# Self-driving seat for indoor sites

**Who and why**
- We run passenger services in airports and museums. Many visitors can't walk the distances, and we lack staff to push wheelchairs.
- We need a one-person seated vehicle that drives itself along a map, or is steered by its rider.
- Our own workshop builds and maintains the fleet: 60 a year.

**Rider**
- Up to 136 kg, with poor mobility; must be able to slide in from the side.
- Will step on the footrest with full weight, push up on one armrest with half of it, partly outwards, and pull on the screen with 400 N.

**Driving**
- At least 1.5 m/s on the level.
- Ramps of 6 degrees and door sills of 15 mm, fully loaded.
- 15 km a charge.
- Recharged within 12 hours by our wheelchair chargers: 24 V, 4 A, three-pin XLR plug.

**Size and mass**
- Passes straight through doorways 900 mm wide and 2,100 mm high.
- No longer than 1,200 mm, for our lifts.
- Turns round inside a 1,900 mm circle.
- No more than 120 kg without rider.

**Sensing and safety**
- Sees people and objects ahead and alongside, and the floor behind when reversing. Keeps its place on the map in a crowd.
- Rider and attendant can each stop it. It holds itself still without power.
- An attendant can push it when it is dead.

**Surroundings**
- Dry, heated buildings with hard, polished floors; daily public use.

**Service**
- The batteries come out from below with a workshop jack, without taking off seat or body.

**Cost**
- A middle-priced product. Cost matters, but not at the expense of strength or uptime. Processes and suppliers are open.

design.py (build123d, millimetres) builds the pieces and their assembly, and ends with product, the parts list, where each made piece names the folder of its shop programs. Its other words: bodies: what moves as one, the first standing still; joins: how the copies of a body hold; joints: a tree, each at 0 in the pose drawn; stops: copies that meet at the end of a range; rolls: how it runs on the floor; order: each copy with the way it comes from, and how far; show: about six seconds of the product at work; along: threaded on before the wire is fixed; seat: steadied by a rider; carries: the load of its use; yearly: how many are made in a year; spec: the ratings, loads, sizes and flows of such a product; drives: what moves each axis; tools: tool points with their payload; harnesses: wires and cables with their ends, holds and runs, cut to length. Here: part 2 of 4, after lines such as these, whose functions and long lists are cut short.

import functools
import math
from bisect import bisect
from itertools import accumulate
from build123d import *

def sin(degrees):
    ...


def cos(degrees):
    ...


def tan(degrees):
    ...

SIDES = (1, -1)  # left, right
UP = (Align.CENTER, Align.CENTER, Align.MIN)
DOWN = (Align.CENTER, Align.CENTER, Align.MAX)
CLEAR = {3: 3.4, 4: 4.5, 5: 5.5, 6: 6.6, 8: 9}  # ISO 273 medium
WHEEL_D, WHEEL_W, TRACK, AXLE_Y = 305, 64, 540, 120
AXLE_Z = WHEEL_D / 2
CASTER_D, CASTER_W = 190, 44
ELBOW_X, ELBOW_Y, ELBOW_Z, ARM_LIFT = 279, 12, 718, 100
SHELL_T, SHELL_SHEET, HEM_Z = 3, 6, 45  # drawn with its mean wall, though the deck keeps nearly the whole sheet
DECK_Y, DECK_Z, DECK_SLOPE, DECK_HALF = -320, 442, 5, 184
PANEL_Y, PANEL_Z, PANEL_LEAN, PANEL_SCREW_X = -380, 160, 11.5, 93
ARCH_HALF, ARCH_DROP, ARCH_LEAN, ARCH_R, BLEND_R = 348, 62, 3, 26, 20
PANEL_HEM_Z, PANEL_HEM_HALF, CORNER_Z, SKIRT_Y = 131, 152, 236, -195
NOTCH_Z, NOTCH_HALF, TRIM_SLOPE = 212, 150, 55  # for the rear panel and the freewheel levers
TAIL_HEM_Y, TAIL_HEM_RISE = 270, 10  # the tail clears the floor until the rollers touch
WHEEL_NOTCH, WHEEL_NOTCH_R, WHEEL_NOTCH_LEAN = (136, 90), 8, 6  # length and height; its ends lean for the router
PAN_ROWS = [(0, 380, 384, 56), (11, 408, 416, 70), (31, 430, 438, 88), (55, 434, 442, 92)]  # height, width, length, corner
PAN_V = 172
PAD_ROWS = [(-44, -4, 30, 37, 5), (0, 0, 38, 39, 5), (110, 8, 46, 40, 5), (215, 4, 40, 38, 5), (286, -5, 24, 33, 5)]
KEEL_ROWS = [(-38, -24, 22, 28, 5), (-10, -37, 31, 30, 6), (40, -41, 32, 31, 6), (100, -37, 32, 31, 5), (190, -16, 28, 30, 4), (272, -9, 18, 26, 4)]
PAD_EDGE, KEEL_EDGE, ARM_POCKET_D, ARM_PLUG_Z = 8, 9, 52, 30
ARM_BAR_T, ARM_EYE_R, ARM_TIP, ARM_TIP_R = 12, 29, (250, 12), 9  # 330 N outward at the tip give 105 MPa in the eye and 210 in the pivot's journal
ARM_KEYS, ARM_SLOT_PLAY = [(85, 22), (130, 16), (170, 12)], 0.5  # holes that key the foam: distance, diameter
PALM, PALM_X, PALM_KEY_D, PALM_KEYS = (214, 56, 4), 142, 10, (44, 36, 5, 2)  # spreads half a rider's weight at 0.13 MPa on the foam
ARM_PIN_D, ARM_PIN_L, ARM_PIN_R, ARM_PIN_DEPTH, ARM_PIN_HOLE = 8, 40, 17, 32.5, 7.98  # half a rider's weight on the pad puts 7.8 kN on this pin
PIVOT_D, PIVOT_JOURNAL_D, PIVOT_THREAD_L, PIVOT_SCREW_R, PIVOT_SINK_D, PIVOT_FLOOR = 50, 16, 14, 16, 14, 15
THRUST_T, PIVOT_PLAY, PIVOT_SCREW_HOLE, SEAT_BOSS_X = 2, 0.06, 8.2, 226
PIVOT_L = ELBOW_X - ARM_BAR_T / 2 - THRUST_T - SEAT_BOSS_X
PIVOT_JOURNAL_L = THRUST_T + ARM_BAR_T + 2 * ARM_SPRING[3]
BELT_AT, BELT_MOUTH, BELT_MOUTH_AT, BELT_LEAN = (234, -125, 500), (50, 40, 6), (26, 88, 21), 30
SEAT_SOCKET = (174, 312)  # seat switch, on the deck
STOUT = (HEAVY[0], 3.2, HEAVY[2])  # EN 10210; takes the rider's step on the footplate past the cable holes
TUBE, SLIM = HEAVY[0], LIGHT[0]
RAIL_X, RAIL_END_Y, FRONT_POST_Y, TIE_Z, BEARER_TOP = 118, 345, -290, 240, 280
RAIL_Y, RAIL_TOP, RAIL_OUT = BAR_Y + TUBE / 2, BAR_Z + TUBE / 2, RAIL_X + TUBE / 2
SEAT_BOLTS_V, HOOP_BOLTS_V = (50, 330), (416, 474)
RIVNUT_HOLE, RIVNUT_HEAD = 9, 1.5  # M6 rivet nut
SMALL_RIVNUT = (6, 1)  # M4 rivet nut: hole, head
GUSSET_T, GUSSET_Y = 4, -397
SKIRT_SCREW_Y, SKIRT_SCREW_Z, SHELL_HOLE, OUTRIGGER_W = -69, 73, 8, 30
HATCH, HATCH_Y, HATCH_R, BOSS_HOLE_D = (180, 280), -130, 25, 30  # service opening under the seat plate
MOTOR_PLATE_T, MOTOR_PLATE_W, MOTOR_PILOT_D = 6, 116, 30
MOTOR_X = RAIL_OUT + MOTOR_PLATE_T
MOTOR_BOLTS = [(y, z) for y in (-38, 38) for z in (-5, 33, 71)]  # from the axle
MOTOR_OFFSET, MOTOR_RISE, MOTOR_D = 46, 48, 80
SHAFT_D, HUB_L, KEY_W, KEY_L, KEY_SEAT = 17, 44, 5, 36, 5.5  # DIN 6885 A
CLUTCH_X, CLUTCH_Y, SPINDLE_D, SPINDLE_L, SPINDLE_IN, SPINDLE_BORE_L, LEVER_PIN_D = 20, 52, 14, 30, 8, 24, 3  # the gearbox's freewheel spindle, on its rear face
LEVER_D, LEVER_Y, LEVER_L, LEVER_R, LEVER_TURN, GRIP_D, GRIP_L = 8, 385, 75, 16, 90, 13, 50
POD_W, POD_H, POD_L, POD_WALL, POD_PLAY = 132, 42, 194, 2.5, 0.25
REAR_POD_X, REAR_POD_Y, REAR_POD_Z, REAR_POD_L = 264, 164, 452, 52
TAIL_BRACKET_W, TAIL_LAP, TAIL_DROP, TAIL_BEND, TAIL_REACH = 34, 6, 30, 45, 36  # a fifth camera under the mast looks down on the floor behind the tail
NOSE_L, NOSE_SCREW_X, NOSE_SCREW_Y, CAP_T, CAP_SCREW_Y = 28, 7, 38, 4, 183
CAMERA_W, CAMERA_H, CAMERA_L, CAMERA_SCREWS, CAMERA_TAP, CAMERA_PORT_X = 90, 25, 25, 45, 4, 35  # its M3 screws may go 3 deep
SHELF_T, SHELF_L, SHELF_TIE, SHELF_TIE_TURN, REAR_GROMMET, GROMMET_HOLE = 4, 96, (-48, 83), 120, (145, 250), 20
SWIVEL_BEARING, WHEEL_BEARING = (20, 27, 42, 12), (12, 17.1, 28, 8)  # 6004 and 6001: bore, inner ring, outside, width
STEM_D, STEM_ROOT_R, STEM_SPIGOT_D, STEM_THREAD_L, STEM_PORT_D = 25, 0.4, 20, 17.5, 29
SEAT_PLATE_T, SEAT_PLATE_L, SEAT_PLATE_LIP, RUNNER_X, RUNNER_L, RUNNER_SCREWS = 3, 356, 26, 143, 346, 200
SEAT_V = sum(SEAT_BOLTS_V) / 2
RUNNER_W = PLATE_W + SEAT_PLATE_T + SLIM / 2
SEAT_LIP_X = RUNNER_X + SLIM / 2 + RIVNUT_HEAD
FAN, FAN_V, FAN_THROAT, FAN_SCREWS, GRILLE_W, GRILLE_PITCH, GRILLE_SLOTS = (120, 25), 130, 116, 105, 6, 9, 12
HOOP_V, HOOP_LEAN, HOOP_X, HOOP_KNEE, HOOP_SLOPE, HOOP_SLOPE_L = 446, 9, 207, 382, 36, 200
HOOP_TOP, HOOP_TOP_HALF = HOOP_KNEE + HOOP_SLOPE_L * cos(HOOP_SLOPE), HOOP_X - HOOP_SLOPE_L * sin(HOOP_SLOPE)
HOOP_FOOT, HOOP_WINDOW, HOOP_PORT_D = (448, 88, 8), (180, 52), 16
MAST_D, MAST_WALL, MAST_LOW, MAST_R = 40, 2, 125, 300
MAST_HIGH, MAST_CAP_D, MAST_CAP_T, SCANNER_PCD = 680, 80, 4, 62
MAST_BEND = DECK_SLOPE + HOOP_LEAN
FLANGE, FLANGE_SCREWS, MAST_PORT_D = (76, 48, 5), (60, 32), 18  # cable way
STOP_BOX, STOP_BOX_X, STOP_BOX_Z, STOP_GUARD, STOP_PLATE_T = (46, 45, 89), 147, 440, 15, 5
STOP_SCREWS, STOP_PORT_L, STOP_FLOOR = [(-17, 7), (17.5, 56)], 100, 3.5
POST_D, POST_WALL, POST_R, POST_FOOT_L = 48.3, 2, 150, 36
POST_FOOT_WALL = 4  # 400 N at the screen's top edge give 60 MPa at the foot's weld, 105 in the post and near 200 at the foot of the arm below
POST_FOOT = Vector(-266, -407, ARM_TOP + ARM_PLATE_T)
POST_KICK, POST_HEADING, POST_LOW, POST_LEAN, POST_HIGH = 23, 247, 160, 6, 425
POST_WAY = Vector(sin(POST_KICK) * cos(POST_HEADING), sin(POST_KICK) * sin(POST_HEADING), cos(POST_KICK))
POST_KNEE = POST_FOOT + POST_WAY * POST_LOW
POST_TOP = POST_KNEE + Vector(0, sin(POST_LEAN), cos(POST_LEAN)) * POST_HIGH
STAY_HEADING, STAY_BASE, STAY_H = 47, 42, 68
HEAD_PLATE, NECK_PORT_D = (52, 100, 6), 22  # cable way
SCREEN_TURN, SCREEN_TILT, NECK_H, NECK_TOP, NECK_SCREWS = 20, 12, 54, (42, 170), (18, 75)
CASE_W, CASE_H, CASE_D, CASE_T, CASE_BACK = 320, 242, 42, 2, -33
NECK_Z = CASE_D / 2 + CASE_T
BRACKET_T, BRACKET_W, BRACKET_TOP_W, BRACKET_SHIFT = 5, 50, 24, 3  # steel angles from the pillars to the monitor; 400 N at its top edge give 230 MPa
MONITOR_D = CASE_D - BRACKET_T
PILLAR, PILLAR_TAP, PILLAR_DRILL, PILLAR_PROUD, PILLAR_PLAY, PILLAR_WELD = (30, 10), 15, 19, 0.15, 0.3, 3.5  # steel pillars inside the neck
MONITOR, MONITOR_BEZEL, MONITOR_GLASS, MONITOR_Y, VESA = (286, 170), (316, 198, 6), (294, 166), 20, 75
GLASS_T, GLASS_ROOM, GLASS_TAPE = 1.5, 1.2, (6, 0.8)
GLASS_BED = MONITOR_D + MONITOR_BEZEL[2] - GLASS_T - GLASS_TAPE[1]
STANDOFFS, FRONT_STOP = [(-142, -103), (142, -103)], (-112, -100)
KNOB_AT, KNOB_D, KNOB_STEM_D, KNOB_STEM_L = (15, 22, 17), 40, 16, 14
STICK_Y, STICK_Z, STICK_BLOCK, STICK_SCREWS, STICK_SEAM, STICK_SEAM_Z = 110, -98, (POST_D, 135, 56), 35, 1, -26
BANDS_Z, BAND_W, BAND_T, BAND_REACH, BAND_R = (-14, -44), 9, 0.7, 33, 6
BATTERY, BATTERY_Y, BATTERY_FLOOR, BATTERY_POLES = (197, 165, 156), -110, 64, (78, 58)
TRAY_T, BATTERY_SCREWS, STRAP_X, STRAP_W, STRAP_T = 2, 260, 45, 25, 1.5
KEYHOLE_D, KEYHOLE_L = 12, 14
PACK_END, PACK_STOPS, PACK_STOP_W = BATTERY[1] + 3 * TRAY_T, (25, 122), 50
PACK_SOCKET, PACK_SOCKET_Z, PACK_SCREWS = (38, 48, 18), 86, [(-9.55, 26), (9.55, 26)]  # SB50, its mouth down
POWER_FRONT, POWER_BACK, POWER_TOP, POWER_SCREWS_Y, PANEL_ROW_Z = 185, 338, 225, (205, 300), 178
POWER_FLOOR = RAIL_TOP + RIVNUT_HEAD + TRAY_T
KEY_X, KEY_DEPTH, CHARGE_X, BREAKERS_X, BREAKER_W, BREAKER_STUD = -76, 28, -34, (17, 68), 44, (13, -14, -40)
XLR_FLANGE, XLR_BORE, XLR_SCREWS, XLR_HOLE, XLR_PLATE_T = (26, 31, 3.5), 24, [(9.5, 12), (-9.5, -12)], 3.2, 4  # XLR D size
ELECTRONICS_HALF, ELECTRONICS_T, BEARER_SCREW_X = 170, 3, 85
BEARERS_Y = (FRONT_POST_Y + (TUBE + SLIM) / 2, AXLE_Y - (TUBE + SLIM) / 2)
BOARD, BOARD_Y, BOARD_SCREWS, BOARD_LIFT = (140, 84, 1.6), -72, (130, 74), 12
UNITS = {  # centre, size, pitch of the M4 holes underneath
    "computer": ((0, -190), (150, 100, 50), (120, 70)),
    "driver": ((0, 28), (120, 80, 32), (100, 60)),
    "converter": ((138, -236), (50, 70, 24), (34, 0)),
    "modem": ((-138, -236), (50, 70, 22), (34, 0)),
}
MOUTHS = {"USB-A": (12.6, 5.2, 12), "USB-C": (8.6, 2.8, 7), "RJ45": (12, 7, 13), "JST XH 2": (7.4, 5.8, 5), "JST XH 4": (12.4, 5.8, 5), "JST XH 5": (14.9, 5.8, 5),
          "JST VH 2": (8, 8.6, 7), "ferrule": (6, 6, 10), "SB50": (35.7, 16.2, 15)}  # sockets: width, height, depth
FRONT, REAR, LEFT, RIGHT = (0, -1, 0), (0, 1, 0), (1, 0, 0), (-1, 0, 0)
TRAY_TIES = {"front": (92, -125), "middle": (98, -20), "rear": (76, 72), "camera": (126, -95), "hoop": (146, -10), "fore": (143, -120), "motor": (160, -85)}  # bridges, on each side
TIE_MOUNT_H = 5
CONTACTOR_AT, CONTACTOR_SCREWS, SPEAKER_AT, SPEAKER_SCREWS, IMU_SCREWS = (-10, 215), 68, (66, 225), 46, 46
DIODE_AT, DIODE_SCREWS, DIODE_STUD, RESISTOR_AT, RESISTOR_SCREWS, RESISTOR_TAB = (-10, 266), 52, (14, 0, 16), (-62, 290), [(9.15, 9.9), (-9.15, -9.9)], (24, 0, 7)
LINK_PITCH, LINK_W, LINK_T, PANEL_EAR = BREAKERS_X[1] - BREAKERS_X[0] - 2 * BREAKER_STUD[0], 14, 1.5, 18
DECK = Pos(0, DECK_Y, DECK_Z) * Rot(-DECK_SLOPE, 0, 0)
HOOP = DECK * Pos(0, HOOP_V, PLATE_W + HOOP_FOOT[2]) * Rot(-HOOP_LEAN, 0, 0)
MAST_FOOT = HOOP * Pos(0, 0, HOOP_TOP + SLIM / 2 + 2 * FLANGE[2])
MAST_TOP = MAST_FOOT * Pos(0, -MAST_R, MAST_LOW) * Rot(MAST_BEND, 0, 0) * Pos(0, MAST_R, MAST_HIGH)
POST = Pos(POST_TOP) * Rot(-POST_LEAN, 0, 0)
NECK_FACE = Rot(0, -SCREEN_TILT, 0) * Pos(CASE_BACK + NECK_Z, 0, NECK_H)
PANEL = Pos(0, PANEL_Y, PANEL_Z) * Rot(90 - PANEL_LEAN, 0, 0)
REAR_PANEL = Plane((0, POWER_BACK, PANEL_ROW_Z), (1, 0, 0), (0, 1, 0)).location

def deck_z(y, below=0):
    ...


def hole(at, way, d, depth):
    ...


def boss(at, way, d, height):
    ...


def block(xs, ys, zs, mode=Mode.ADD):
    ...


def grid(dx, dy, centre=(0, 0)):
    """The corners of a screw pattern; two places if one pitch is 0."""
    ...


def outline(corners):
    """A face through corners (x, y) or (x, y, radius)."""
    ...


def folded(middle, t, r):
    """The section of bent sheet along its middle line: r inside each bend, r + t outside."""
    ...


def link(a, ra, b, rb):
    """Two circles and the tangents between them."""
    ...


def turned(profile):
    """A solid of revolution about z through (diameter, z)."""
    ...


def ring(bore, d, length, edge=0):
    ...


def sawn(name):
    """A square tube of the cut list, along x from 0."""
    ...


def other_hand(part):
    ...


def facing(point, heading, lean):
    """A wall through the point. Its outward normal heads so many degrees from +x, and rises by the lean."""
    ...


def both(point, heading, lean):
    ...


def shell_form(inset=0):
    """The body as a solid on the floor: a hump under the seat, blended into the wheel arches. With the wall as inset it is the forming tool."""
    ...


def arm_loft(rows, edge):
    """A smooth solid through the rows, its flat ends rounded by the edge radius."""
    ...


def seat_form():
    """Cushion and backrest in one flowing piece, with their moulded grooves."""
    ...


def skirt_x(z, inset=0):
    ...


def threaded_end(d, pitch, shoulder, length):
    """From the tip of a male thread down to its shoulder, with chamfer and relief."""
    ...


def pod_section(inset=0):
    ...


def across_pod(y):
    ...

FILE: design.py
def make_left_rear_pod():
    with BuildPart() as pod:
        extrude(across_pod(NOSE_L) * pod_section(), REAR_POD_L - NOSE_L)
        chamfer(pod.faces().sort_by(Axis.Y)[-1].edges(), 2.5)
        extrude(across_pod(NOSE_L) * pod_section(POD_WALL), REAR_POD_L - NOSE_L - CAP_T, mode=Mode.SUBTRACT)
        hole((-CAMERA_PORT_X, REAR_POD_L, 0), (0, -1, 0), 15, CAP_T)  # cable way
        for s in SIDES:
            hole((s * NOSE_SCREW_X, NOSE_SCREW_Y, 0), (0, 0, -1), CLEAR[4], POD_H)
    return pod.part


def make_right_rear_pod():
    return other_hand(make_left_rear_pod())


# ---------------------------------------------------------------- body shell


DECK_BOSSES = [DECK * Pos(s * RAIL_X, v, 0) for s in SIDES for v in SEAT_BOLTS_V + HOOP_BOLTS_V]
DECK_PORTS = [(p.position.X, p.position.Y, BOSS_HOLE_D) for p in DECK_BOSSES] + [(s * (HOOP_X - 3), HOOP.position.Y - 2, 20) for s in SIDES]
GROMMET_SEATS = [*(Pos(s * REAR_GROMMET[0], REAR_GROMMET[1], deck_z(REAR_GROMMET[1], ARCH_DROP)) * Rot(-DECK_SLOPE, 0, 0) for s in SIDES), DECK * Pos(SEAT_SOCKET)]
SHELL_SEATS = [PANEL * Pos(s * PANEL_SCREW_X, 0, 0) for s in SIDES] + [wall.location for wall in both((skirt_x(SKIRT_SCREW_Z), SKIRT_SCREW_Y, SKIRT_SCREW_Z), 0, ARCH_LEAN)]


def hemmed(body):
    run = 1 / tan(TRIM_SLOPE)
    knee = SKIRT_Y - (CORNER_Z - HEM_Z) * run
    with BuildPart(mode=Mode.PRIVATE) as corners:
        with BuildSketch(Plane.YZ):
            add(outline([(-500, 0), (SKIRT_Y + HEM_Z * run, 0), (knee, CORNER_Z), (-500, CORNER_Z + (500 + knee) * tan(DECK_SLOPE))]))
        extrude(amount=400, both=True)
        with BuildSketch(Plane.XZ):
            add(outline([(-PANEL_HEM_HALF, PANEL_HEM_Z), (PANEL_HEM_HALF, PANEL_HEM_Z), (PANEL_HEM_HALF + 120 * run, PANEL_HEM_Z + 120), (-PANEL_HEM_HALF - 120 * run, PANEL_HEM_Z + 120)]))
        extrude(amount=600, mode=Mode.SUBTRACT)
    with BuildPart(mode=Mode.PRIVATE) as trimmed:
        add(body)
        split(bisect_by=Plane.XY.offset(HEM_Z))
        split(bisect_by=facing((0, TAIL_HEM_Y, HEM_Z), -90, 90 - TAIL_HEM_RISE))
        add(corners.part, mode=Mode.SUBTRACT)  # over the crossbar and behind the rising arms
        with BuildSketch(Plane.XZ):  # over the rear panel
            add(outline([(-NOTCH_HALF - NOTCH_Z * run, 0), (NOTCH_HALF + NOTCH_Z * run, 0), (NOTCH_HALF, NOTCH_Z), (-NOTCH_HALF, NOTCH_Z)]))
        extrude(amount=-600, mode=Mode.SUBTRACT)
    return trimmed.part


def wheel_notch(inset=0):
    """The cut-out in the skirt beside each drive wheel, as corners (y, z)."""
    half, top = WHEEL_NOTCH[0] / 2 - inset * tan(45 - WHEEL_NOTCH_LEAN / 2), WHEEL_NOTCH[1] - inset
    return [(AXLE_Y + s * (half + (top - z) * tan(WHEEL_NOTCH_LEAN)), z) for s, z in ((-1, HEM_Z - 10), (-1, top), (1, top), (1, HEM_Z - 10))]


def make_shell():
    wall = shell_form() - shell_form(SHELL_T)
    with BuildPart() as shell:
        add(hemmed(wall))
        with BuildSketch(Plane.YZ):
            add(outline([(y, z, WHEEL_NOTCH_R) if z > HEM_Z else (y, z) for y, z in wheel_notch()]))
        extrude(amount=400, both=True, mode=Mode.SUBTRACT)
        with BuildSketch():
            with Locations((0, HATCH_Y)):
                RectangleRounded(*HATCH, HATCH_R)
            for x, y, d in DECK_PORTS:
                with Locations((x, y)):
                    Circle(d / 2)
        extrude(amount=500, mode=Mode.SUBTRACT)
        for seats, d in ((GROMMET_SEATS, GROMMET_HOLE), (SHELL_SEATS, SHELL_HOLE)):
            with Locations(*seats):
                Cylinder(d / 2, 4 * SHELL_T, mode=Mode.SUBTRACT)
    return shell.part


# ---------------------------------------------------------------- seat mounting and armrests


def make_seat_plate():
    side = SEAT_LIP_X + SEAT_PLATE_T / 2
    with BuildPart() as plate:
        with BuildSketch(Plane.XZ):
            add(folded([(-side, SEAT_PLATE_LIP), (-side, SEAT_PLATE_T / 2), (side, SEAT_PLATE_T / 2), (side, SEAT_PLATE_LIP)], SEAT_PLATE_T, SEAT_PLATE_T))
        extrude(amount=SEAT_PLATE_L / 2, both=True)
        with GridLocations(2 * RAIL_X, SEAT_BOLTS_V[1] - SEAT_BOLTS_V[0], 2, 2):
            Hole(CLEAR[8] / 2)
        for s in SIDES:
            hole((-200, s * RUNNER_SCREWS / 2, SEAT_PLATE_T + SLIM / 2), (1, 0, 0), CLEAR[6], 400)
        with BuildSketch(Plane((0, FAN_V - SEAT_V, 0))):  # grille over the fan
            for k in range(GRILLE_SLOTS):
                y = (k - (GRILLE_SLOTS - 1) / 2) * GRILLE_PITCH
                with Locations((0, y)):
                    SlotOverall(round(math.sqrt(FAN_THROAT ** 2 - 4 * y ** 2)), GRILLE_W)
            with GridLocations(FAN_SCREWS, FAN_SCREWS, 2, 2):
                Circle(CLEAR[4] / 2)
        extrude(amount=SEAT_PLATE_T, mode=Mode.SUBTRACT)
    return plate.part


def make_seat_runner():
    with BuildPart() as runner:
        add(sawn("seat_runner"))
        for s, v in zip(SIDES, SEAT_BOLTS_V):
            hole((RUNNER_L / 2 + v - SEAT_V, 0, 0), (0, 0, 1), CLEAR[8], SLIM)
            hole((RUNNER_L / 2 + v - SEAT_V, 0, 0), (0, 0, -1), 15, SLIM)  # lets screw and driver in
            hole(((RUNNER_L + s * RUNNER_SCREWS) / 2, 0, 0), (0, -1, 0), RIVNUT_HOLE, SLIM)
    return runner.part


PIVOT_NECK = PIVOT_L + PIVOT_JOURNAL_L
PIVOT_PROFILE = [*threaded_end(8, 1.25, PIVOT_NECK, PIVOT_THREAD_L), (PIVOT_JOURNAL_D - PIVOT_PLAY - 0.6, PIVOT_NECK), (PIVOT_JOURNAL_D - PIVOT_PLAY, PIVOT_NECK - 0.3),
                 (PIVOT_JOURNAL_D - PIVOT_PLAY, PIVOT_L), (PIVOT_D - 1, PIVOT_L), (PIVOT_D, PIVOT_L - 0.5), (PIVOT_D, 0.5), (PIVOT_D - 1, 0)]


def make_arm_pivot():
    with BuildPart() as pivot:
        add(turned([(0, PIVOT_PROFILE[0][1]), *PIVOT_PROFILE, (0, 0)]))
        with Locations((PIVOT_SCREW_R, 0, PIVOT_L), (-PIVOT_SCREW_R, 0, PIVOT_L)):
            CounterBoreHole(PIVOT_SCREW_HOLE / 2, PIVOT_SINK_D / 2, PIVOT_L - PIVOT_FLOOR)
        hole((0, -ARM_PIN_R, PIVOT_L), (0, 0, -1), ARM_PIN_HOLE, PIVOT_L)
    return pivot.part


def make_arm_friction_disc():
    """The stop pin keeps it from turning. Under the springs' 680 N it holds 3.1 N m; the armrest's weight gives 1.4."""
    with BuildPart() as disc:
        Cylinder(PIVOT_D / 2, THRUST_T, align=UP)
        Hole(PIVOT_JOURNAL_D / 2 + 0.25)
        with Locations((0, -ARM_PIN_R)):
            Hole(ARM_PIN_D / 2 + 0.2)
    return disc.part


ARM_KEY_CENTRES = [Vector(ARM_TIP).normalized() * distance for distance, _ in ARM_KEYS]
ARM_EDGE_SLOPE = math.degrees(math.atan2(*ARM_TIP[::-1]) - math.asin((ARM_EYE_R - ARM_TIP_R) / math.hypot(*ARM_TIP)))
PALM_SEAT = Rot(0, 0, ARM_EDGE_SLOPE) * Pos(PALM_X, ARM_EYE_R) * Rot(-90, 0, 0)


def arm_bar_outline():
    with BuildSketch(mode=Mode.PRIVATE) as face:
        add(link((0, 0), ARM_EYE_R, ARM_TIP, ARM_TIP_R))
        for centre, (_, d) in zip(ARM_KEY_CENTRES, ARM_KEYS):
            with Locations(centre):
                Circle(d / 2, mode=Mode.SUBTRACT)
    return face.sketch


def make_arm_bar():
    play = math.degrees(ARM_SLOT_PLAY / ARM_PIN_R)
    with BuildPart() as bar:
        with BuildSketch():
            add(arm_bar_outline())
            SlotArc(CenterArc((0, 0), ARM_PIN_R, -90 - play / 2, play - ARM_LIFT, mode=Mode.PRIVATE), ARM_PIN_D + ARM_SLOT_PLAY, mode=Mode.SUBTRACT)  # its ends are the armrest's stops
        extrude(amount=ARM_BAR_T / 2, both=True)
        Hole(PIVOT_JOURNAL_D / 2)
    return bar.part


def make_palm_plate():
    """Welded flat on the bar's upper edge, under the rider's hand."""
    with BuildPart() as plate:
        with BuildSketch():
            RectangleRounded(*PALM[:2], 10)
        extrude(amount=PALM[2])
        with GridLocations(*PALM_KEYS):
            Hole(PALM_KEY_D / 2)
    return plate.part


@functools.cache
def armrest_form():
    """Pad and keel as one solid, with a pocket at each side of the hinge."""
    with BuildPart(mode=Mode.PRIVATE) as form:
        add(arm_loft(PAD_ROWS, PAD_EDGE))
        add(arm_loft(KEEL_ROWS, KEEL_EDGE))
        with Locations(*(Plane((0, 0, s * ARM_BAR_T / 2), z_dir=(0, 0, s)) for s in SIDES)):
            Cone(ARM_POCKET_D / 2, ARM_POCKET_D / 2 + 50 * tan(1), 50, align=UP, mode=Mode.SUBTRACT)
    return form.part


def make_arm_pad():
    plate = PALM_SEAT * make_palm_plate()
    with BuildPart() as pad:
        add(armrest_form())
        extrude(arm_bar_outline(), ARM_BAR_T / 2, both=True, mode=Mode.SUBTRACT)
        add(plate, mode=Mode.SUBTRACT)
    return pad.part


# ---------------------------------------------------------------- rear frame and mast


def make_hoop_foot():
    with BuildPart() as foot:
        with BuildSketch():
            RectangleRounded(*HOOP_FOOT[:2], 10)
            RectangleRounded(*HOOP_WINDOW, 15, mode=Mode.SUBTRACT)
            with Locations(*((s * RAIL_X, v - HOOP_V) for s in SIDES for v in HOOP_BOLTS_V)):
                Circle(CLEAR[8] / 2, mode=Mode.SUBTRACT)
            with GridLocations(2 * HOOP_X, 0, 2, 1):
                Circle(HOOP_PORT_D / 2, mode=Mode.SUBTRACT)
        extrude(amount=HOOP_FOOT[2])
    return foot.part


def make_left_upright():
    return sawn("left_upright")


def make_right_upright():
    return sawn("right_upright")


def make_left_shoulder():
    with BuildPart() as tube:
        add(sawn("left_shoulder"))
        hole((STOP_PORT_L, 0, 0), (0, 1, 0), 12, SLIM)  # the stop button's wires
    return tube.part


def make_right_shoulder():
    return sawn("right_shoulder")


def make_top_bar():
    with BuildPart() as bar:
        add(sawn("top_bar"))
        hole((HOOP_TOP_HALF, 0, 0), (0, 0, -1), MAST_PORT_D, SLIM)
    return bar.part


def flange(screw_hole, port):
    with BuildPart() as plate:
        with BuildSketch():
            RectangleRounded(*FLANGE[:2], 6)
            Circle(port / 2, mode=Mode.SUBTRACT)
        extrude(amount=FLANGE[2])
        with GridLocations(*FLANGE_SCREWS, 2, 2):
            Hole(screw_hole / 2)
    return plate.part


def make_mast_pad():
    return flange(5, MAST_PORT_D + 6)  # M5


def make_mast_flange():
    return flange(CLEAR[5], MAST_PORT_D + 12)


def bent_tube(corners, radius, d, wall):
    with BuildPart(mode=Mode.PRIVATE) as tube:
        with BuildLine() as path:
            FilletPolyline(*corners, radius=radius)
        with BuildSketch(Plane(corners[0], z_dir=corners[1] - corners[0])):
            Circle(d / 2)
            Circle(d / 2 - wall, mode=Mode.SUBTRACT)
        sweep(path=path.line)
    return tube.part


MAST_KNEE = Vector(0, 0, MAST_LOW + MAST_R * tan(MAST_BEND / 2))
MAST_LINE = [Vector(), MAST_KNEE, (MAST_FOOT.inverse() * MAST_TOP).position]


def make_mast():
    return bent_tube(MAST_LINE, MAST_R, MAST_D, MAST_WALL)


def make_mast_cap():
    with BuildPart() as cap:
        with BuildSketch():
            Circle(MAST_CAP_D / 2)
            Circle(14, mode=Mode.SUBTRACT)
            with PolarLocations(SCANNER_PCD / 2, 4):
                Circle(CLEAR[4] / 2, mode=Mode.SUBTRACT)
        extrude(amount=MAST_CAP_T)
    return cap.part


SHELF_TOP = REAR_POD_Z - POD_H / 2
SHELF_FRONT = HOOP.position.Y + (SHELF_TOP - HOOP.position.Z) * tan(MAST_BEND) + SLIM / 2 / cos(MAST_BEND)
SHELF_INNER = HOOP_X - SLIM / 2 - REAR_POD_X


def make_pod_shelf():
    front = SHELF_FRONT - REAR_POD_Y
    with BuildPart() as shelf:
        with BuildSketch():
            add(outline([(SHELF_INNER, front), (SHELF_INNER + SLIM, front), (17, NOSE_SCREW_Y - 10, 6), (17, REAR_POD_L - 3, 6),
                         (SHELF_TIE[0] + 12, SHELF_L, 6), (SHELF_INNER, SHELF_L, 6)]))
            with Locations(Location(SHELF_TIE, SHELF_TIE_TURN)), GridLocations(0, 9, 1, 2):
                SlotOverall(10, 4, mode=Mode.SUBTRACT)  # bridge for the tie that holds the camera's lead
            with Locations(*grid(2 * NOSE_SCREW_X, 0, (0, NOSE_SCREW_Y))):
                Circle(CLEAR[4] / 2, mode=Mode.SUBTRACT)
        extrude(amount=SHELF_T / 2, both=True)
    return shelf.part


TAIL_KNEE = Pos(0, SHELF_T / 2, -TAIL_DROP) * Rot(TAIL_BEND - 90, 0, 0)
TAIL_SEAT = TAIL_KNEE * Pos(0, TAIL_REACH, SHELF_T / 2)


def make_tail_bracket():
    """Its origin lies on the back of the top bar."""
    corners = [Pos(0, SHELF_T / 2, TAIL_LAP), TAIL_KNEE, TAIL_KNEE * Pos(0, TAIL_REACH + 14)]
    with BuildPart() as bracket:
        with BuildSketch(Plane.YZ):
            add(folded([(c.position.Y, c.position.Z) for c in corners], SHELF_T, SHELF_T))
        extrude(amount=TAIL_BRACKET_W / 2, both=True)
        with Locations(TAIL_SEAT), GridLocations(2 * NOSE_SCREW_X, 0, 2, 1):
            Hole(CLEAR[4] / 2)
    return bracket.part


STOP_PORT = (HOOP_X - STOP_PORT_L * sin(HOOP_SLOPE) - STOP_BOX_X, HOOP_KNEE + STOP_PORT_L * cos(HOOP_SLOPE) - STOP_BOX_Z)


def make_stop_plate():
    w, _, h = STOP_BOX
    with BuildPart() as plate:
        with BuildSketch():
            with Locations((0, h / 2)):
                RectangleRounded(w, h, 5)
            with Locations(Pos(STOP_PORT) * Rot(0, 0, HOOP_SLOPE) * Pos(7, 28)):
                RectangleRounded(30, 108, 3)
            with Locations(STOP_PORT):
                Circle(7, mode=Mode.SUBTRACT)
        extrude(amount=STOP_PLATE_T)
        with Locations(*STOP_SCREWS):
            Hole(2)  # M4
    return plate.part


def make_stop_box():
    """Open toward its plate. The button stands in a guard on top."""
    w, depth, h = STOP_BOX
    with BuildPart() as box:
        with BuildSketch(Plane.XZ):
            with Locations((0, h / 2)):
                RectangleRounded(w, h, 5)
        extrude(amount=-depth)
        block((3 - w / 2, w / 2 - 3), (0, depth - 3), (3, h - STOP_GUARD - STOP_FLOOR), Mode.SUBTRACT)
        hole((0, depth / 2, h), (0, 0, -1), 37, STOP_GUARD)
        hole((0, depth / 2, h), (0, 0, -1), 16.4, STOP_GUARD + STOP_FLOOR)
        for x, z in STOP_SCREWS:
            boss((x, 0, z), (0, 1, 0), 9, depth)
            hole((x, 0, z), (0, 1, 0), CLEAR[4], depth)
    return box.part


# ---------------------------------------------------------------- post, screen and joystick

POST_LINE = [POST_WAY * POST_FOOT_L, POST_KNEE - POST_FOOT, POST_TOP - POST_FOOT]
STICK_PORT, STICK_PORT_D = POST * Pos(0, POST_D / 2, STICK_Z + sum(BANDS_Z) / 2), 17  # the joystick's cable
STAY_WAY = Vector(cos(STAY_HEADING), sin(STAY_HEADING))


def make_post_foot():
    # The bender cuts square ends, so the post's slanted end is a piece of its own
    with BuildPart() as foot:
        with BuildSketch(Plane.YZ.offset(POST_FOOT_L)):
            Circle(POST_D / 2)
            Circle(POST_D / 2 - POST_FOOT_WALL, mode=Mode.SUBTRACT)
        extrude(amount=-2 * POST_FOOT_L)
        split(bisect_by=Plane((0, 0, 0), z_dir=(1, 0, tan(POST_KICK))))
    return foot.part


def make_screen_post():
    with BuildPart() as post:
        add(bent_tube(POST_LINE, POST_R, POST_D, POST_WALL))
        hole(STICK_PORT.position - POST_FOOT, -STICK_PORT.y_axis.direction, STICK_PORT_D, POST_D / 2)
    return post.part


def make_post_gusset():
    angle, lift = POST_WAY.get_angle(STAY_WAY), 0.35

    def root(y):
        return POST_D / 2 / sin(angle) + y / tan(angle), y

    with BuildPart() as gusset:
        with BuildSketch():
            add(outline([root(lift), (STAY_BASE, lift), (STAY_BASE, 16, 4), (root(STAY_H)[0] + 4, STAY_H), root(STAY_H)]))
        extrude(amount=GUSSET_T / 2, both=True)
    return gusset.part


def make_head_plate():
    with BuildPart() as plate:
        with BuildSketch():
            RectangleRounded(*HEAD_PLATE[:2], 5)
            Circle(NECK_PORT_D / 2 + 2, mode=Mode.SUBTRACT)
        extrude(amount=HEAD_PLATE[2])
    return plate.part


PILLAR_TOPS = [NECK_FACE * Pos(BRACKET_SHIFT, s * NECK_SCREWS[1] / 2) for s in SIDES]
PILLAR_L = (PILLAR_TOPS[0].position.Z - HEAD_PLATE[2]) / cos(SCREEN_TILT)


def make_neck_pillar():
    """Welded on the head plate with a 3 mm fillet along each wide side; the screen's brackets are screwed to its end. It runs down along x."""
    with BuildPart() as pillar:
        with BuildSketch(Plane.YZ):
            Rectangle(*PILLAR[::-1])
        extrude(amount=2 * PILLAR_L)
        split(bisect_by=Plane((PILLAR_L, 0, 0), z_dir=(-1, 0, tan(SCREEN_TILT))))
        for s in SIDES:
            hole((0, 0, s * NECK_SCREWS[0] / 2), (1, 0, 0), 5, PILLAR_TAP)  # M5
            hole((0, 0, s * NECK_SCREWS[0] / 2), (1, 0, 0), 4.2, PILLAR_DRILL)
    return pillar.part


def make_screen_neck():
    """A cover that slides down over the pillars and carries the knob."""
    wide, thick = (size + 2 * PILLAR_PLAY for size in PILLAR)
    with BuildPart() as neck:
        for sizes, mode in (((HEAD_PLATE[:2], NECK_TOP, NECK_TOP), Mode.ADD), (((NECK_PORT_D, NECK_PORT_D),) * 3, Mode.SUBTRACT)):
            for plane, size in zip((Plane.XY.offset(HEAD_PLATE[2]), Plane(NECK_FACE).offset(-3), Plane(NECK_FACE).offset(-PILLAR_PROUD)), sizes):
                with BuildSketch(plane):
                    RectangleRounded(*size, 5)
            loft(ruled=True, mode=mode)
        with Locations(*PILLAR_TOPS):
            Box(wide, thick, 2 * PILLAR_L, align=DOWN, mode=Mode.SUBTRACT)
        sides = neck.edges(Select.LAST).filter_by(Axis.X).filter_by(lambda edge: abs(edge.length - wide / cos(SCREEN_TILT)) < 0.01)
        chamfer(sides, PILLAR_WELD)  # clear of the welds, and a lead-in
        hole(KNOB_AT, (1, 0, 0), KNOB_STEM_D + 1, 20)
        hole(KNOB_AT, (-1, 0, 0), 9, 15)  # M8 insert
    return neck.part


KNOB_STEM_PROFILE = [*threaded_end(8, 1.25, KNOB_STEM_L, 14), (KNOB_STEM_D, KNOB_STEM_L), (KNOB_STEM_D, 0), *((d, -z) for d, z in threaded_end(8, 1.25, 0, 12)[::-1])]


def make_knob_stem():
    return turned([(0, KNOB_STEM_PROFILE[0][1]), *KNOB_STEM_PROFILE, (0, KNOB_STEM_PROFILE[-1][1])])


def make_screen_case():
    """A folded tray: x is its width, y its height, z points at the rider."""
    t, ear = CASE_T, 2 * CASE_T + 2
    with BuildPart() as case:
        for plane, span, length in ((Plane.XZ, CASE_W, CASE_H), (Plane.YZ, CASE_H, CASE_W)):
            with BuildSketch(plane):
                add(folded([((t - span) / 2, CASE_D), ((t - span) / 2, t / 2), ((span - t) / 2, t / 2), ((span - t) / 2, CASE_D)], t, t))
            extrude(amount=length / 2 - ear, both=True)
        for s in SIDES:  # the flanges run on past their reliefs and close the corners
            block((s * CASE_W / 2, s * (CASE_W / 2 - t)), (-CASE_H / 2, CASE_H / 2), (ear, CASE_D))
            block((t + 0.4 - CASE_W / 2, CASE_W / 2 - t - 0.4), (s * CASE_H / 2, s * (CASE_H / 2 - t)), (ear, CASE_D))
        for x, y in grid(VESA, VESA, (0, MONITOR_Y)) + STANDOFFS:  # VESA 75
            hole((x, y, 0), (0, 0, 1), CLEAR[4], t)
        for z, x in grid(*NECK_SCREWS, (NECK_Z + BRACKET_SHIFT, 0)):
            hole((x, -CASE_H / 2, z), (0, 1, 0), CLEAR[5], t)
        hole((0, -CASE_H / 2, NECK_Z), (0, 1, 0), NECK_PORT_D + 2, t)
    return case.part


def make_screen_bracket():
    """Its origin lies in the case's inner corner: y runs up the back, z along the bottom."""
    t, top = BRACKET_T, CASE_H / 2 - CASE_T + MONITOR_Y + VESA / 2
    side = [(BRACKET_W / 2, -1), (BRACKET_W / 2, 45), (BRACKET_TOP_W / 2, top + 10, 6)]
    with BuildPart() as bracket:
        with BuildSketch(Plane.YZ):
            add(folded([(top + 20, t / 2), (t / 2, t / 2), (t / 2, CASE_D - CASE_T - 0.5)], t, t))
        extrude(amount=BRACKET_W, both=True)
        with BuildSketch():
            add(outline(side + [(-x, *rest) for x, *rest in side[::-1]]))
        extrude(amount=CASE_D, mode=Mode.INTERSECT)
        for y in (top, top - VESA):  # VESA 75
            hole((0, y, 0), (0, 0, 1), CLEAR[4], t)
        for s in SIDES:
            hole((0, 0, NECK_Z + BRACKET_SHIFT - CASE_T + s * NECK_SCREWS[0] / 2), (0, 1, 0), CLEAR[5], t)
    return bracket.part


def make_screen_face():
    with BuildPart() as face:
        with BuildSketch():
            RectangleRounded(CASE_W, CASE_H, 2)
            with Locations((0, MONITOR_Y)):
                RectangleRounded(MONITOR[0] + 1, MONITOR[1] + 1, 1.5, mode=Mode.SUBTRACT)
            with Locations(FRONT_STOP):
                Circle(8.1, mode=Mode.SUBTRACT)
            with Locations(*STANDOFFS):
                Circle(CLEAR[4] / 2, mode=Mode.SUBTRACT)
        extrude(amount=CASE_T)
    return face.part


def band_outline(grow):
    """Round the post and the saddle of the joystick block."""
    r = POST_D / 2 + grow
    with BuildSketch(mode=Mode.PRIVATE) as face:
        Circle(r)
        add(outline([(-r, 0), (r, 0), (r, BAND_REACH + grow, BAND_R + grow), (-r, BAND_REACH + grow, BAND_R + grow)]))
    return face.sketch


def make_joystick_block():
    """Its origin lies on the post's axis, level with its top."""
    w, reach, h = STICK_BLOCK
    with BuildPart() as body:
        with BuildSketch():
            add(outline([(-w / 2, 10), (w / 2, 10), (w / 2, reach, 8), (-w / 2, reach, 8)]))
            Circle(POST_D / 2, mode=Mode.SUBTRACT)
        extrude(amount=-h)
        with BuildSketch(Plane.XY.offset(STICK_SEAM_Z)):  # seam round the block
            with Locations((0, BAND_REACH)):
                Rectangle(2 * w, reach, align=(Align.CENTER, Align.MIN))
            RectangleRounded(w - 2 * STICK_SEAM, 2 * (reach - STICK_SEAM), 8 - STICK_SEAM, mode=Mode.SUBTRACT)
        extrude(amount=2 * STICK_SEAM, both=True, taper=40, mode=Mode.SUBTRACT)
        with BuildSketch(*(Plane.XY.offset(z) for z in BANDS_Z)):  # channels for the bands
            with Locations((0, BAND_REACH - BAND_R)):
                Rectangle(2 * w, BAND_R + 2.5, align=(Align.CENTER, Align.MIN))
            add(band_outline(0), mode=Mode.SUBTRACT)
        extrude(amount=BAND_W / 2 + 0.5, both=True, mode=Mode.SUBTRACT)
        hole((0, STICK_Y, 0), (0, 0, -1), 36, h - 5)
        with BuildSketch(Plane.XZ):  # cable way
            with Locations((0, sum(BANDS_Z) / 2)):
                RegularPolygon(STICK_PORT_D / 2, 8, major_radius=False, rotation=22.5)
        extrude(amount=-STICK_Y, mode=Mode.SUBTRACT)
        for x, y in grid(STICK_SCREWS, STICK_SCREWS, (0, STICK_Y)):
            hole((x, y, 0), (0, 0, -1), 2.3, 12)
    return body.part


# ---------------------------------------------------------------- trays and board


def make_battery_tray():
    """Hangs under the rails by keyholes, so that the slackened screws carry it until a trolley jack draws it back and lowers it. Its origin is the middle of its floor."""
    t, wall, top = TRAY_T, RAIL_X - (TUBE + TRAY_T) / 2, RAIL_TOP - TUBE - RIVNUT_HEAD - TRAY_T / 2 - BATTERY_FLOOR
    end = PACK_END - t / 2
    with BuildPart() as tray:
        with BuildSketch(Plane.XZ):
            add(folded([(2 - RAIL_OUT, top), (-wall, top), (-wall, -t / 2), (wall, -t / 2), (wall, top), (RAIL_OUT - 2, top)], t, t))
        extrude(amount=BATTERY[1], both=True)
        with BuildSketch(Plane.YZ):
            add(folded([(-end, PACK_STOPS[0]), (-end, -t / 2), (end, -t / 2), (end, PACK_STOPS[1])], t, t))
        extrude(amount=PACK_STOP_W / 2, both=True)
        for x, z in PACK_SCREWS:
            hole((x, PACK_END, PACK_SOCKET_Z + z), FRONT, CLEAR[3], t)
        with BuildSketch():
            with GridLocations(2 * RAIL_X, BATTERY_SCREWS, 2, 2):
                SlotCenterPoint((0, -KEYHOLE_L / 2), (0, 0), CLEAR[6])
                with Locations((0, -KEYHOLE_L)):
                    Circle(KEYHOLE_D / 2)
        extrude(amount=2 * top, mode=Mode.SUBTRACT)
    return tray.part

def make_power_tray():
    """Floor for contactor, diode, resistor and speaker, and the rear panel. Its origin lies under the vehicle's middle line."""
    with BuildPart() as tray:
        with BuildSketch(Plane.YZ):
            floor, wall = POWER_FLOOR - TRAY_T / 2, POWER_BACK - TRAY_T / 2
            add(folded([(POWER_FRONT, floor), (wall, floor), (wall, POWER_TOP)], TRAY_T, TRAY_T))
        extrude(amount=RAIL_OUT - 2, both=True)
        with BuildSketch(Plane(REAR_PANEL)):  # ears that guide the freewheel levers
            RectangleRounded(2 * (MOTOR_X + CLUTCH_X + PANEL_EAR), 2 * PANEL_EAR, 8)
            with GridLocations(2 * (MOTOR_X + CLUTCH_X), 0, 2, 1):
                Circle(LEVER_D / 2 + 0.5, mode=Mode.SUBTRACT)
        extrude(amount=-TRAY_T)
        for places, d in (([(s * RAIL_X, y) for s in SIDES for y in POWER_SCREWS_Y], 7), (grid(CONTACTOR_SCREWS, 0, CONTACTOR_AT), CLEAR[4]),
                          (grid(SPEAKER_SCREWS, SPEAKER_SCREWS, SPEAKER_AT), CLEAR[4]), ([SPEAKER_AT], 44), (grid(DIODE_SCREWS, 0, DIODE_AT), CLEAR[4]),
                          ([(RESISTOR_AT[0] + x, RESISTOR_AT[1] + y) for x, y in RESISTOR_SCREWS], CLEAR[3])):
            for x, y in places:
                hole((x, y, POWER_FLOOR), (0, 0, -1), d, TRAY_T)
        for x, y, d in ((KEY_X, 0, 22.3), (CHARGE_X, 0, XLR_BORE), *((x, 0, 12.2) for x in BREAKERS_X), *((CHARGE_X + x, y, XLR_HOLE) for x, y in XLR_SCREWS)):  # key, XLR D size, breakers
            hole((REAR_PANEL * Pos(x, y)).position, (0, -1, 0), d, TRAY_T)
    return tray.part


def make_breaker_link():
    """Joins the inlet studs of the two breakers."""
    with BuildPart() as bar:
        with BuildSketch():
            SlotCenterToCenter(LINK_PITCH, LINK_W)
        extrude(amount=LINK_T)
        with GridLocations(LINK_PITCH, 0, 2, 1):
            Hole(CLEAR[6] / 2)
    return bar.part


UNIT_SCREWS = [p for centre, _, pitch in UNITS.values() for p in grid(*pitch, centre)]
TIE_SLOTS = [(s * x + gap, y) for s in SIDES for x, y in TRAY_TIES.values() for gap in (-4.5, 4.5)]


def make_electronics_tray():
    with BuildPart() as tray:
        with BuildSketch():
            with Locations((0, sum(BEARERS_Y) / 2)):
                RectangleRounded(2 * ELECTRONICS_HALF, BEARERS_Y[1] - BEARERS_Y[0] + SLIM - 4, 8)
            for places, d in (([(s * BEARER_SCREW_X, y) for s in SIDES for y in BEARERS_Y], 7), (UNIT_SCREWS, CLEAR[4]), (grid(*BOARD_SCREWS, (0, BOARD_Y)), CLEAR[3])):
                with Locations(*places):
                    Circle(d / 2, mode=Mode.SUBTRACT)
            with Locations(*TIE_SLOTS):
                SlotOverall(8, 3, rotation=90, mode=Mode.SUBTRACT)
        extrude(amount=-ELECTRONICS_T)
    return tray.part


def make_interface_board():
    with BuildPart() as board:
        Box(*BOARD, align=UP)
        with GridLocations(*BOARD_SCREWS, 2, 2):
            Hole(1.6)
    return board.part


# ---------------------------------------------------------------- standard parts

CAP_HEADS = {3: (5.5, 3, 2.5), 4: (7, 4, 3), 5: (8.5, 5, 4), 6: (10, 6, 5), 8: (13, 8, 6)}  # ISO 4762: diameter, height, key
BUTTON_HEADS = {3: (5.7, 1.65, 2), 4: (7.6, 2.2, 2.5), 5: (9.5, 2.75, 3), 6: (10.5, 3.3, 4), 8: (14, 4.4, 5)}  # ISO 7380
LOCKNUTS = {3: (5.5, 2.4, 4), 4: (7, 3.2, 5), 6: (10, 5.2, 7), 8: (13, 6.8, 9.2), 10: (16, 8.4, 11.4), 12: (18, 10.8, 14.4)}  # ISO 7040: flats, hexagon, height


def hexagon(flats, z, height):
    with BuildPart(mode=Mode.PRIVATE) as prism:
        with BuildSketch(Plane.XY.offset(z)):
            RegularPolygon(flats / 2, 6, major_radius=False)
        extrude(amount=height)
    return prism.part


@functools.cache
def cap_screw(d, length):
    head, height, key = CAP_HEADS[d]
    with BuildPart() as screw:
        add(turned([(0, -length), (d - 0.8, -length), (d, 0.4 - length), (d, 0), (head, 0), (head, 0.9 * height), (head - 0.2 * height, height), (0, height)]))
        add(hexagon(key, height / 2, height), mode=Mode.SUBTRACT)
    return screw.part


@functools.cache
def button_screw(d, length):
    head, height, key = BUTTON_HEADS[d]
    with BuildPart() as screw:
        with BuildSketch(Plane.XZ):
            with BuildLine():
                edge = Polyline((0.62 * key, height), (0, height), (0, -length), (d / 2 - 0.4, -length), (d / 2, 0.4 - length), (d / 2, 0), (head / 2, 0), (head / 2, 0.15 * height))
                RadiusArc(edge @ 1, edge @ 0, -head / 2)
            make_face()
        revolve(axis=Axis.Z)
        add(hexagon(key, 0.4 * height, height), mode=Mode.SUBTRACT)
    return screw.part


@functools.cache
def tapping_screw(d, length):
    with BuildPart() as screw:
        add(turned([(0, -length), (0.2 * d, -length), (d, 0.8 * d - length), (d, 0), (1.9 * d, 0), (1.9 * d, 0.48 * d), (1.24 * d, 0.83 * d), (0, 0.83 * d)]))
        with Locations(Pos(0, 0, 0.83 * d), Pos(0, 0, 0.83 * d) * Rot(0, 0, 90)):
            Box(d, 0.2 * d, 0.9 * d, mode=Mode.SUBTRACT)
    return screw.part


@functools.cache
def locknut(d):
    flats, body, height = LOCKNUTS[d]
    with BuildPart() as nut:
        add(hexagon(flats, 0, body))
        Cylinder(0.46 * flats, height, align=UP)
        Hole(d / 2)
    return nut.part


def panel_nut(d, flats, panel, height):
    with BuildPart() as nut:
        add(hexagon(flats, -panel, -height))
        hole((0, 0, 0), (0, 0, -1), d, panel + height)
    return nut.part


def standoff(d, flats, length):
    with BuildPart() as post:
        add(hexagon(flats, 0, length))
        Hole(d / 2)
    return post.part


def insert(d, length):
    return turned([(d, 0), (d + 1, 0), (d + 1, -length), (d, -length)])


def bearing_rings(bore, inner, outside, width):
    # Balls and seals are drawn as one with the outer ring
    edge = 0.03 * bore
    return turned([(bore + 2 * edge, 0), (inner, 0), (inner, width), (bore + 2 * edge, width), (bore, width - edge), (bore, edge)]), ring(inner + 0.1, outside, width, 0.3)


def disc_spring(bore, d, t, height):
    """As fitted, standing on its outer edge."""
    return turned([(d, 0), (d, t), (bore, height), (bore, height - t)])


def make_small_rivet_nut():
    bore, head = SMALL_RIVNUT
    return turned([(4.7, head), (9, head), (9, 0), (bore, 0), (bore, -10), (4, -10), (4, -5.5), (4.7, -5.5)])


def make_rivet_nut():
    return turned([(7.2, RIVNUT_HEAD), (13, RIVNUT_HEAD), (13, 0), (RIVNUT_HOLE, 0), (RIVNUT_HOLE, -14), (6, -14), (6, -7.5), (7.2, -7.5)])


def make_grommet():
    """Its fingers have a step for each thickness of panel."""
    d, end = GROMMET_HOLE, -SHELL_SHEET - 6
    steps = [(d + barb, -depth) for depth in range(SHELL_T, SHELL_SHEET + 1) for barb in (0, 1)]
    with BuildPart() as grommet:
        add(turned([(d - 1, 2), (d + 3, 2), (d + 4, 0), (d, 0), *steps, (d - 0.6, end), (d - 2.4, end), (d - 2.4, 1)]))
        with Locations(Pos(0, 0, -0.5), Pos(0, 0, -0.5) * Rot(0, 0, 90)):
            Box(2 * d, 3, -end, align=DOWN, mode=Mode.SUBTRACT)
    return grommet.part


def tube_grommet(d):
    wall = STOUT[1]
    return turned([(d - 4, 2), (d + 3, 2), (d + 4, 0), (d, 0), (d, -wall), (d + 3, -wall), (d, -wall - 1.5), (d - 4, -wall - 1.5), (d - 5, -wall - 1), (d - 5, 1)])


def make_tie_mount():
    """The cable runs along x, over the bridge."""
    with BuildPart() as mount:
        Box(19, 19, 1.5, align=UP)
        Box(9, 6, TIE_MOUNT_H, align=UP)
        block((-2.7, 2.7), (-3, 3), (1.5, TIE_MOUNT_H - 1.3), Mode.SUBTRACT)
    return mount.part


def tube_plug(size, wall, r):
    """A head and a hollow shank whose three ribs grip the tube."""
    # The ribs are drawn as the tube squeezes them
    bore = size - 2 * wall
    with BuildPart() as plug:
        with BuildSketch(*(Plane.XY.offset(-z) for z in (3, 7, 11))):
            RectangleRounded(bore + 0.08, bore + 0.08, 2)
        extrude(amount=-2)
        for side, corner, height, mode in ((bore - 1.5, 2, -13, Mode.ADD), (size, r, 4, Mode.ADD), (bore - 4.2, 1, -13, Mode.SUBTRACT)):
            with BuildSketch():
                RectangleRounded(side, side, corner)
            extrude(amount=height, mode=mode)
    return plug.part


def make_stem_cap():
    d, bore = STEM_PORT_D + 3, STEM_PORT_D - 3.5
    with BuildPart() as cap:
        add(turned([(0, 14), (d, 14), (d, 0), (STEM_PORT_D, 0), (STEM_PORT_D, -POD_WALL), (STEM_PORT_D + 1.6, -POD_WALL),
                    (STEM_PORT_D - 1, -4.2), (bore, -4.2), (bore, 12.8), (0, 12.8)]))
        fillet(cap.edges().filter_by(GeomType.CIRCLE).sort_by(Axis.Z)[-1], 4)
    return cap.part


def make_lever_grip():
    with BuildPart() as grip:
        add(turned([(0, 0), (LEVER_D - 0.3, 0), (LEVER_D - 0.3, -GRIP_L), (GRIP_D, -GRIP_L), (GRIP_D, 4), (0, 4)]))
        fillet(grip.edges().filter_by(GeomType.CIRCLE).sort_by(Axis.Z)[-1], 3.5)
    return grip.part


def make_arm_plug():
    def bore(z):
        return 1.025 * ARM_POCKET_D + 2 * (ARM_PLUG_Z + z - ARM_BAR_T / 2) * tan(1)

    return turned([(0, 0), (bore(0), 0), (bore(-7), -7), (bore(-7) + 1.2, -7), (bore(-10) - 1, -10), (bore(-10) - 3, -10), (bore(-10) - 3, -1.5), (0, -1.5)])


# ---------------------------------------------------------------- bought units

CAMERA_PORT = Plane((CAMERA_PORT_X, CAMERA_L, 0), LEFT, REAR).location
MONITOR_PORT = Plane((0, -MONITOR[1] / 2, NECK_Z - CASE_T - BRACKET_T), LEFT, FRONT).location
SENSOR_PORT = Plane((8, 11, 9), LEFT, REAR).location
PACK_PORT = Plane((0, 0, PACK_SOCKET[2] / 2), LEFT, FRONT).location
SCANNER_PORT = Rot(180, 0, 0)
FAN_PORT = Plane((40, FAN[0] / 2, -FAN[1] / 2), LEFT, REAR).location
SEAT_PORT = DECK * Pos(*SEAT_SOCKET, RUNNER_W + SLIM / 2) * Rot(180, 0, 0)


def socket(mouth, plug):
    with Locations(mouth):
        Box(*MOUTHS[plug], align=DOWN, mode=Mode.SUBTRACT)


@functools.cache
def make_left_gearmotor():
    """Origin: the mounting face, on the axle. Gearbox with its freewheel clutch, motor, brake and encoder, from back to front."""
    with BuildPart() as unit:
        with BuildSketch(Plane.YZ):
            add(outline([(-52, -50, 40), (CLUTCH_Y, -50, 40), (CLUTCH_Y, 92, 12), (-52, 92, 4)]))
        extrude(amount=88)
        boss((0, 0, 0), (1, 0, 0), 46, 97)
        boss((0, 0, 0), (-1, 0, 0), MOTOR_PILOT_D, 4)
        chamfer(unit.faces().sort_by(Axis.X)[0].edges(), 0.8)
        for y, d, length in ((-52, MOTOR_D + 2, 12), (-64, MOTOR_D, 136), (-200, MOTOR_D + 2, 15), (-215, 76, 40), (-255, 56, 25)):
            boss((MOTOR_OFFSET, y, MOTOR_RISE), (0, -1, 0), d, length)
        hole((CLUTCH_X, CLUTCH_Y, PANEL_ROW_Z - AXLE_Z), FRONT, SPINDLE_D + 0.1, SPINDLE_IN)
        hole((40, 0, 0), (1, 0, 0), 22.1, 60)
        for y, z in MOTOR_BOLTS:
            hole((0, y, z), (1, 0, 0), 8, 18)
    return unit.part


def make_right_gearmotor():
    return other_hand(make_left_gearmotor())


def make_clutch_spindle():
    """A quarter turn slides the output gear out of mesh; a detent in the gearbox keeps each position. Origin: the floor of its socket."""
    face = SPINDLE_BORE_L - SPINDLE_L
    with BuildPart() as spindle:
        add(turned([(0, face - SPINDLE_IN), (SPINDLE_D, face - SPINDLE_IN), (SPINDLE_D, SPINDLE_BORE_L), (LEVER_D + 1.2, SPINDLE_BORE_L), (LEVER_D + 0.2, SPINDLE_BORE_L - 0.5), (LEVER_D + 0.2, 0), (0, 0)]))
        hole((0, -SPINDLE_D, SPINDLE_BORE_L / 2), REAR, LEVER_PIN_D, 2 * SPINDLE_D)
    return spindle.part


def make_output_shaft():
    """Origin: the shoulder for the wheel's hub."""
    with BuildPart() as shaft:
        add(turned([(0, -60.9), (22, -60.9), (22, 0), (SHAFT_D - 0.02, 0), (SHAFT_D - 0.02, HUB_L - 1.5), (SHAFT_D - 1, HUB_L - 1), (12, HUB_L - 1), (12, HUB_L + 18), (10, HUB_L + 19), (0, HUB_L + 19)]))
        with BuildSketch(Plane((KEY_SEAT, 0, HUB_L / 2), (0, 0, 1), (1, 0, 0))):
            SlotOverall(KEY_L, KEY_W)
        extrude(amount=KEY_W, mode=Mode.SUBTRACT)
    return shaft.part


def make_wheel_key():
    with BuildPart() as key:
        with BuildSketch():
            SlotOverall(KEY_L, KEY_W)
        extrude(amount=KEY_W)
    return key.part


def make_drive_rim():
    with BuildPart() as rim:
        add(turned([(SHAFT_D + 1, 0), (42, 0), (46, 22), (196, 24), (200, 4), (210, 4), (210, 56), (200, 56), (196, 32), (46, 34), (42, HUB_L), (SHAFT_D, HUB_L), (SHAFT_D, 0.5)]))
        with PolarLocations(62, 5):
            Hole(25)
        block((0, SHAFT_D / 2 + 2.3), (-KEY_W / 2, KEY_W / 2), (0, HUB_L), Mode.SUBTRACT)
    return rim.part


def tyre(bore, d, width, shoulder, grooves=()):
    with BuildPart() as piece:
        with BuildSketch(Plane.XZ):
            add(outline([(bore / 2, -width / 2), (d / 2, -width / 2, shoulder), (d / 2, width / 2, shoulder), (bore / 2, width / 2)]))
            for z in grooves:
                with Locations((d / 2, z)):
                    Rectangle(6, 3, mode=Mode.SUBTRACT)
        revolve(axis=Axis.Z)
    return piece.part


def make_caster_hub():
    seat, half = WHEEL_BEARING[2] - 0.06, CASTER_W / 2
    side = [(24, half - WHEEL_BEARING[3]), (seat, half - WHEEL_BEARING[3]), (seat, half), (40, half), (44, 5), (118, 5), (122, half - 2), (132, half - 2)]
    with BuildPart() as hub:
        add(turned(side + [(d, -z) for d, z in side[::-1]]))
        with PolarLocations(41, 5):
            Hole(15)
    return hub.part


SEAT_SCREWS = [DECK * Pos(s * RUNNER_X, v, RUNNER_W + SLIM / 2) * Rot(180, 0, 0) for s in SIDES for v in SEAT_BOLTS_V]
PIVOTS = [Plane((s * SEAT_BOSS_X, ELBOW_Y, ELBOW_Z), (0, s, 0), (s, 0, 0)).location for s in SIDES]
BELT_SEATS = [Plane((s * BELT_AT[0], *BELT_AT[1:]), (0, s, 0), (s, 0, 0)).location for s in SIDES]
SEAT_THREADS = SEAT_SCREWS + [p * Pos(s * PIVOT_SCREW_R, 0) for p in PIVOTS for s in SIDES] + BELT_SEATS


def make_seat():
    with BuildPart() as seat:
        for height, width, length, corner in PAN_ROWS:
            with BuildSketch(Plane(DECK * Pos(0, PAN_V, RUNNER_W + SLIM / 2 + height))):
                RectangleRounded(width, length, corner)
        loft()
        add(seat_form())
        with Locations(*PIVOTS):
            Cylinder(PIVOT_D / 2, 36, align=DOWN)
        with Locations(*BELT_SEATS):
            Cylinder(14, 36, align=DOWN)
        socket(SEAT_PORT, "JST XH 2")  # seat switch
        with Locations(*SEAT_THREADS):
            Cylinder(4, 20, align=DOWN, mode=Mode.SUBTRACT)
    return seat.part


def make_belt_retractor():
    """Origin: its anchor bolt."""
    with BuildPart() as reel:
        with BuildSketch(Plane.XY.offset(2)):
            add(outline([(24, -14, 22), (84, 10, 28), (96, 70, 28), (62, 102, 22), (8, 88, 22), (6, 40, 24)]))
        extrude(amount=50)
        fillet(reel.faces().sort_by(Axis.Z)[-1].edges(), 20)
        with Locations(Pos(BELT_MOUTH_AT) * Rot(0, 0, BELT_LEAN)):  # the webbing's mouth
            Box(*BELT_MOUTH, mode=Mode.SUBTRACT)
        extrude(link((0, 0), 14, (45, 30), 22), 3)
        Hole(CLEAR[8] / 2)
    return reel.part


def make_belt_buckle():
    with BuildPart() as buckle:
        with Locations(Pos(-82, 94, 14) * Rot(0, 0, 25)):
            Box(44, 62, 26)
        fillet(buckle.edges(), 5)
        with Locations(Pos(-82, 94, 14) * Rot(0, 0, 25) * Pos(0, 31)):
            Box(28, 30, 4, mode=Mode.SUBTRACT)
        extrude(link((0, 0), 14, (-74, 80), 12), 3)
        Hole(CLEAR[8] / 2)
    return buckle.part


def make_camera_case():
    with BuildPart() as case:
        with BuildSketch(across_pod(0)):
            SlotOverall(CAMERA_W, CAMERA_H)
        extrude(amount=CAMERA_L)
        with BuildSketch(across_pod(0)):
            SlotOverall(CAMERA_W - 5, CAMERA_H - 5)
        extrude(amount=2, mode=Mode.SUBTRACT)
        for s in SIDES:
            hole((s * CAMERA_SCREWS / 2, CAMERA_L, 0), (0, -1, 0), 3, CAMERA_TAP)
        socket(CAMERA_PORT, "USB-C")
    return case.part


def make_camera_glass():
    with BuildPart() as glass:
        with BuildSketch(across_pod(0)):
            SlotOverall(CAMERA_W - 5, CAMERA_H - 5)
        extrude(amount=2)
        for x, d in ((32, 8), (17, 10), (-12, 7), (-33, 10)):  # from inboard: colour camera, imager, projector, imager
            hole((x, 0, 0), (0, 1, 0), d, 1.2)
    return glass.part


def make_monitor():
    """Origin: the middle of its VESA face."""
    depth = MONITOR_D
    with BuildPart() as monitor:
        with BuildSketch(Plane.XY.offset(depth)):
            RectangleRounded(*MONITOR_BEZEL[:2], 4)
        extrude(amount=MONITOR_BEZEL[2])
        with Locations((0, 0, depth)):
            Box(*MONITOR, 28, align=DOWN)
        Box(100, 100, depth, align=UP)
        with Locations((0, 0, GLASS_BED)):
            Box(*(size + 2 * GLASS_ROOM for size in MONITOR_GLASS), MONITOR_BEZEL[2], align=UP, mode=Mode.SUBTRACT)
        for x, y in grid(VESA, VESA):
            hole((x, y, 0), (0, 0, 1), 4, 10)
        socket(MONITOR_PORT, "USB-C")
    return monitor.part


def make_monitor_tape():
    width, t = GLASS_TAPE
    with BuildPart() as tape:
        with BuildSketch(Plane.XY.offset(GLASS_BED)):
            Rectangle(*MONITOR_GLASS)
            Rectangle(*(size - 2 * width for size in MONITOR_GLASS), mode=Mode.SUBTRACT)
        extrude(amount=t)
    return tape.part


def make_monitor_glass():
    with BuildPart() as glass:
        with Locations((0, 0, GLASS_BED + GLASS_TAPE[1])):
            Box(*MONITOR_GLASS, GLASS_T, align=UP)
    return glass.part


def make_ball_knob():
    with BuildPart() as knob:
        with Locations((0, 0, KNOB_D / 2 - 2.5)):
            Sphere(KNOB_D / 2)
        split(bisect_by=Plane.XY)
        hole((0, 0, 0), (0, 0, 1), 8, 17)
    return knob.part


def make_band_clamp():
    with BuildPart() as clamp:
        with BuildSketch():
            add(band_outline(BAND_T))
        extrude(amount=BAND_W / 2, both=True)
        boss((-POST_D / 2 - 4.2, 4, 0), (0, -1, 0), 8, 24)  # worm screw
        extrude(band_outline(0), BAND_W, both=True, mode=Mode.SUBTRACT)
    return clamp.part
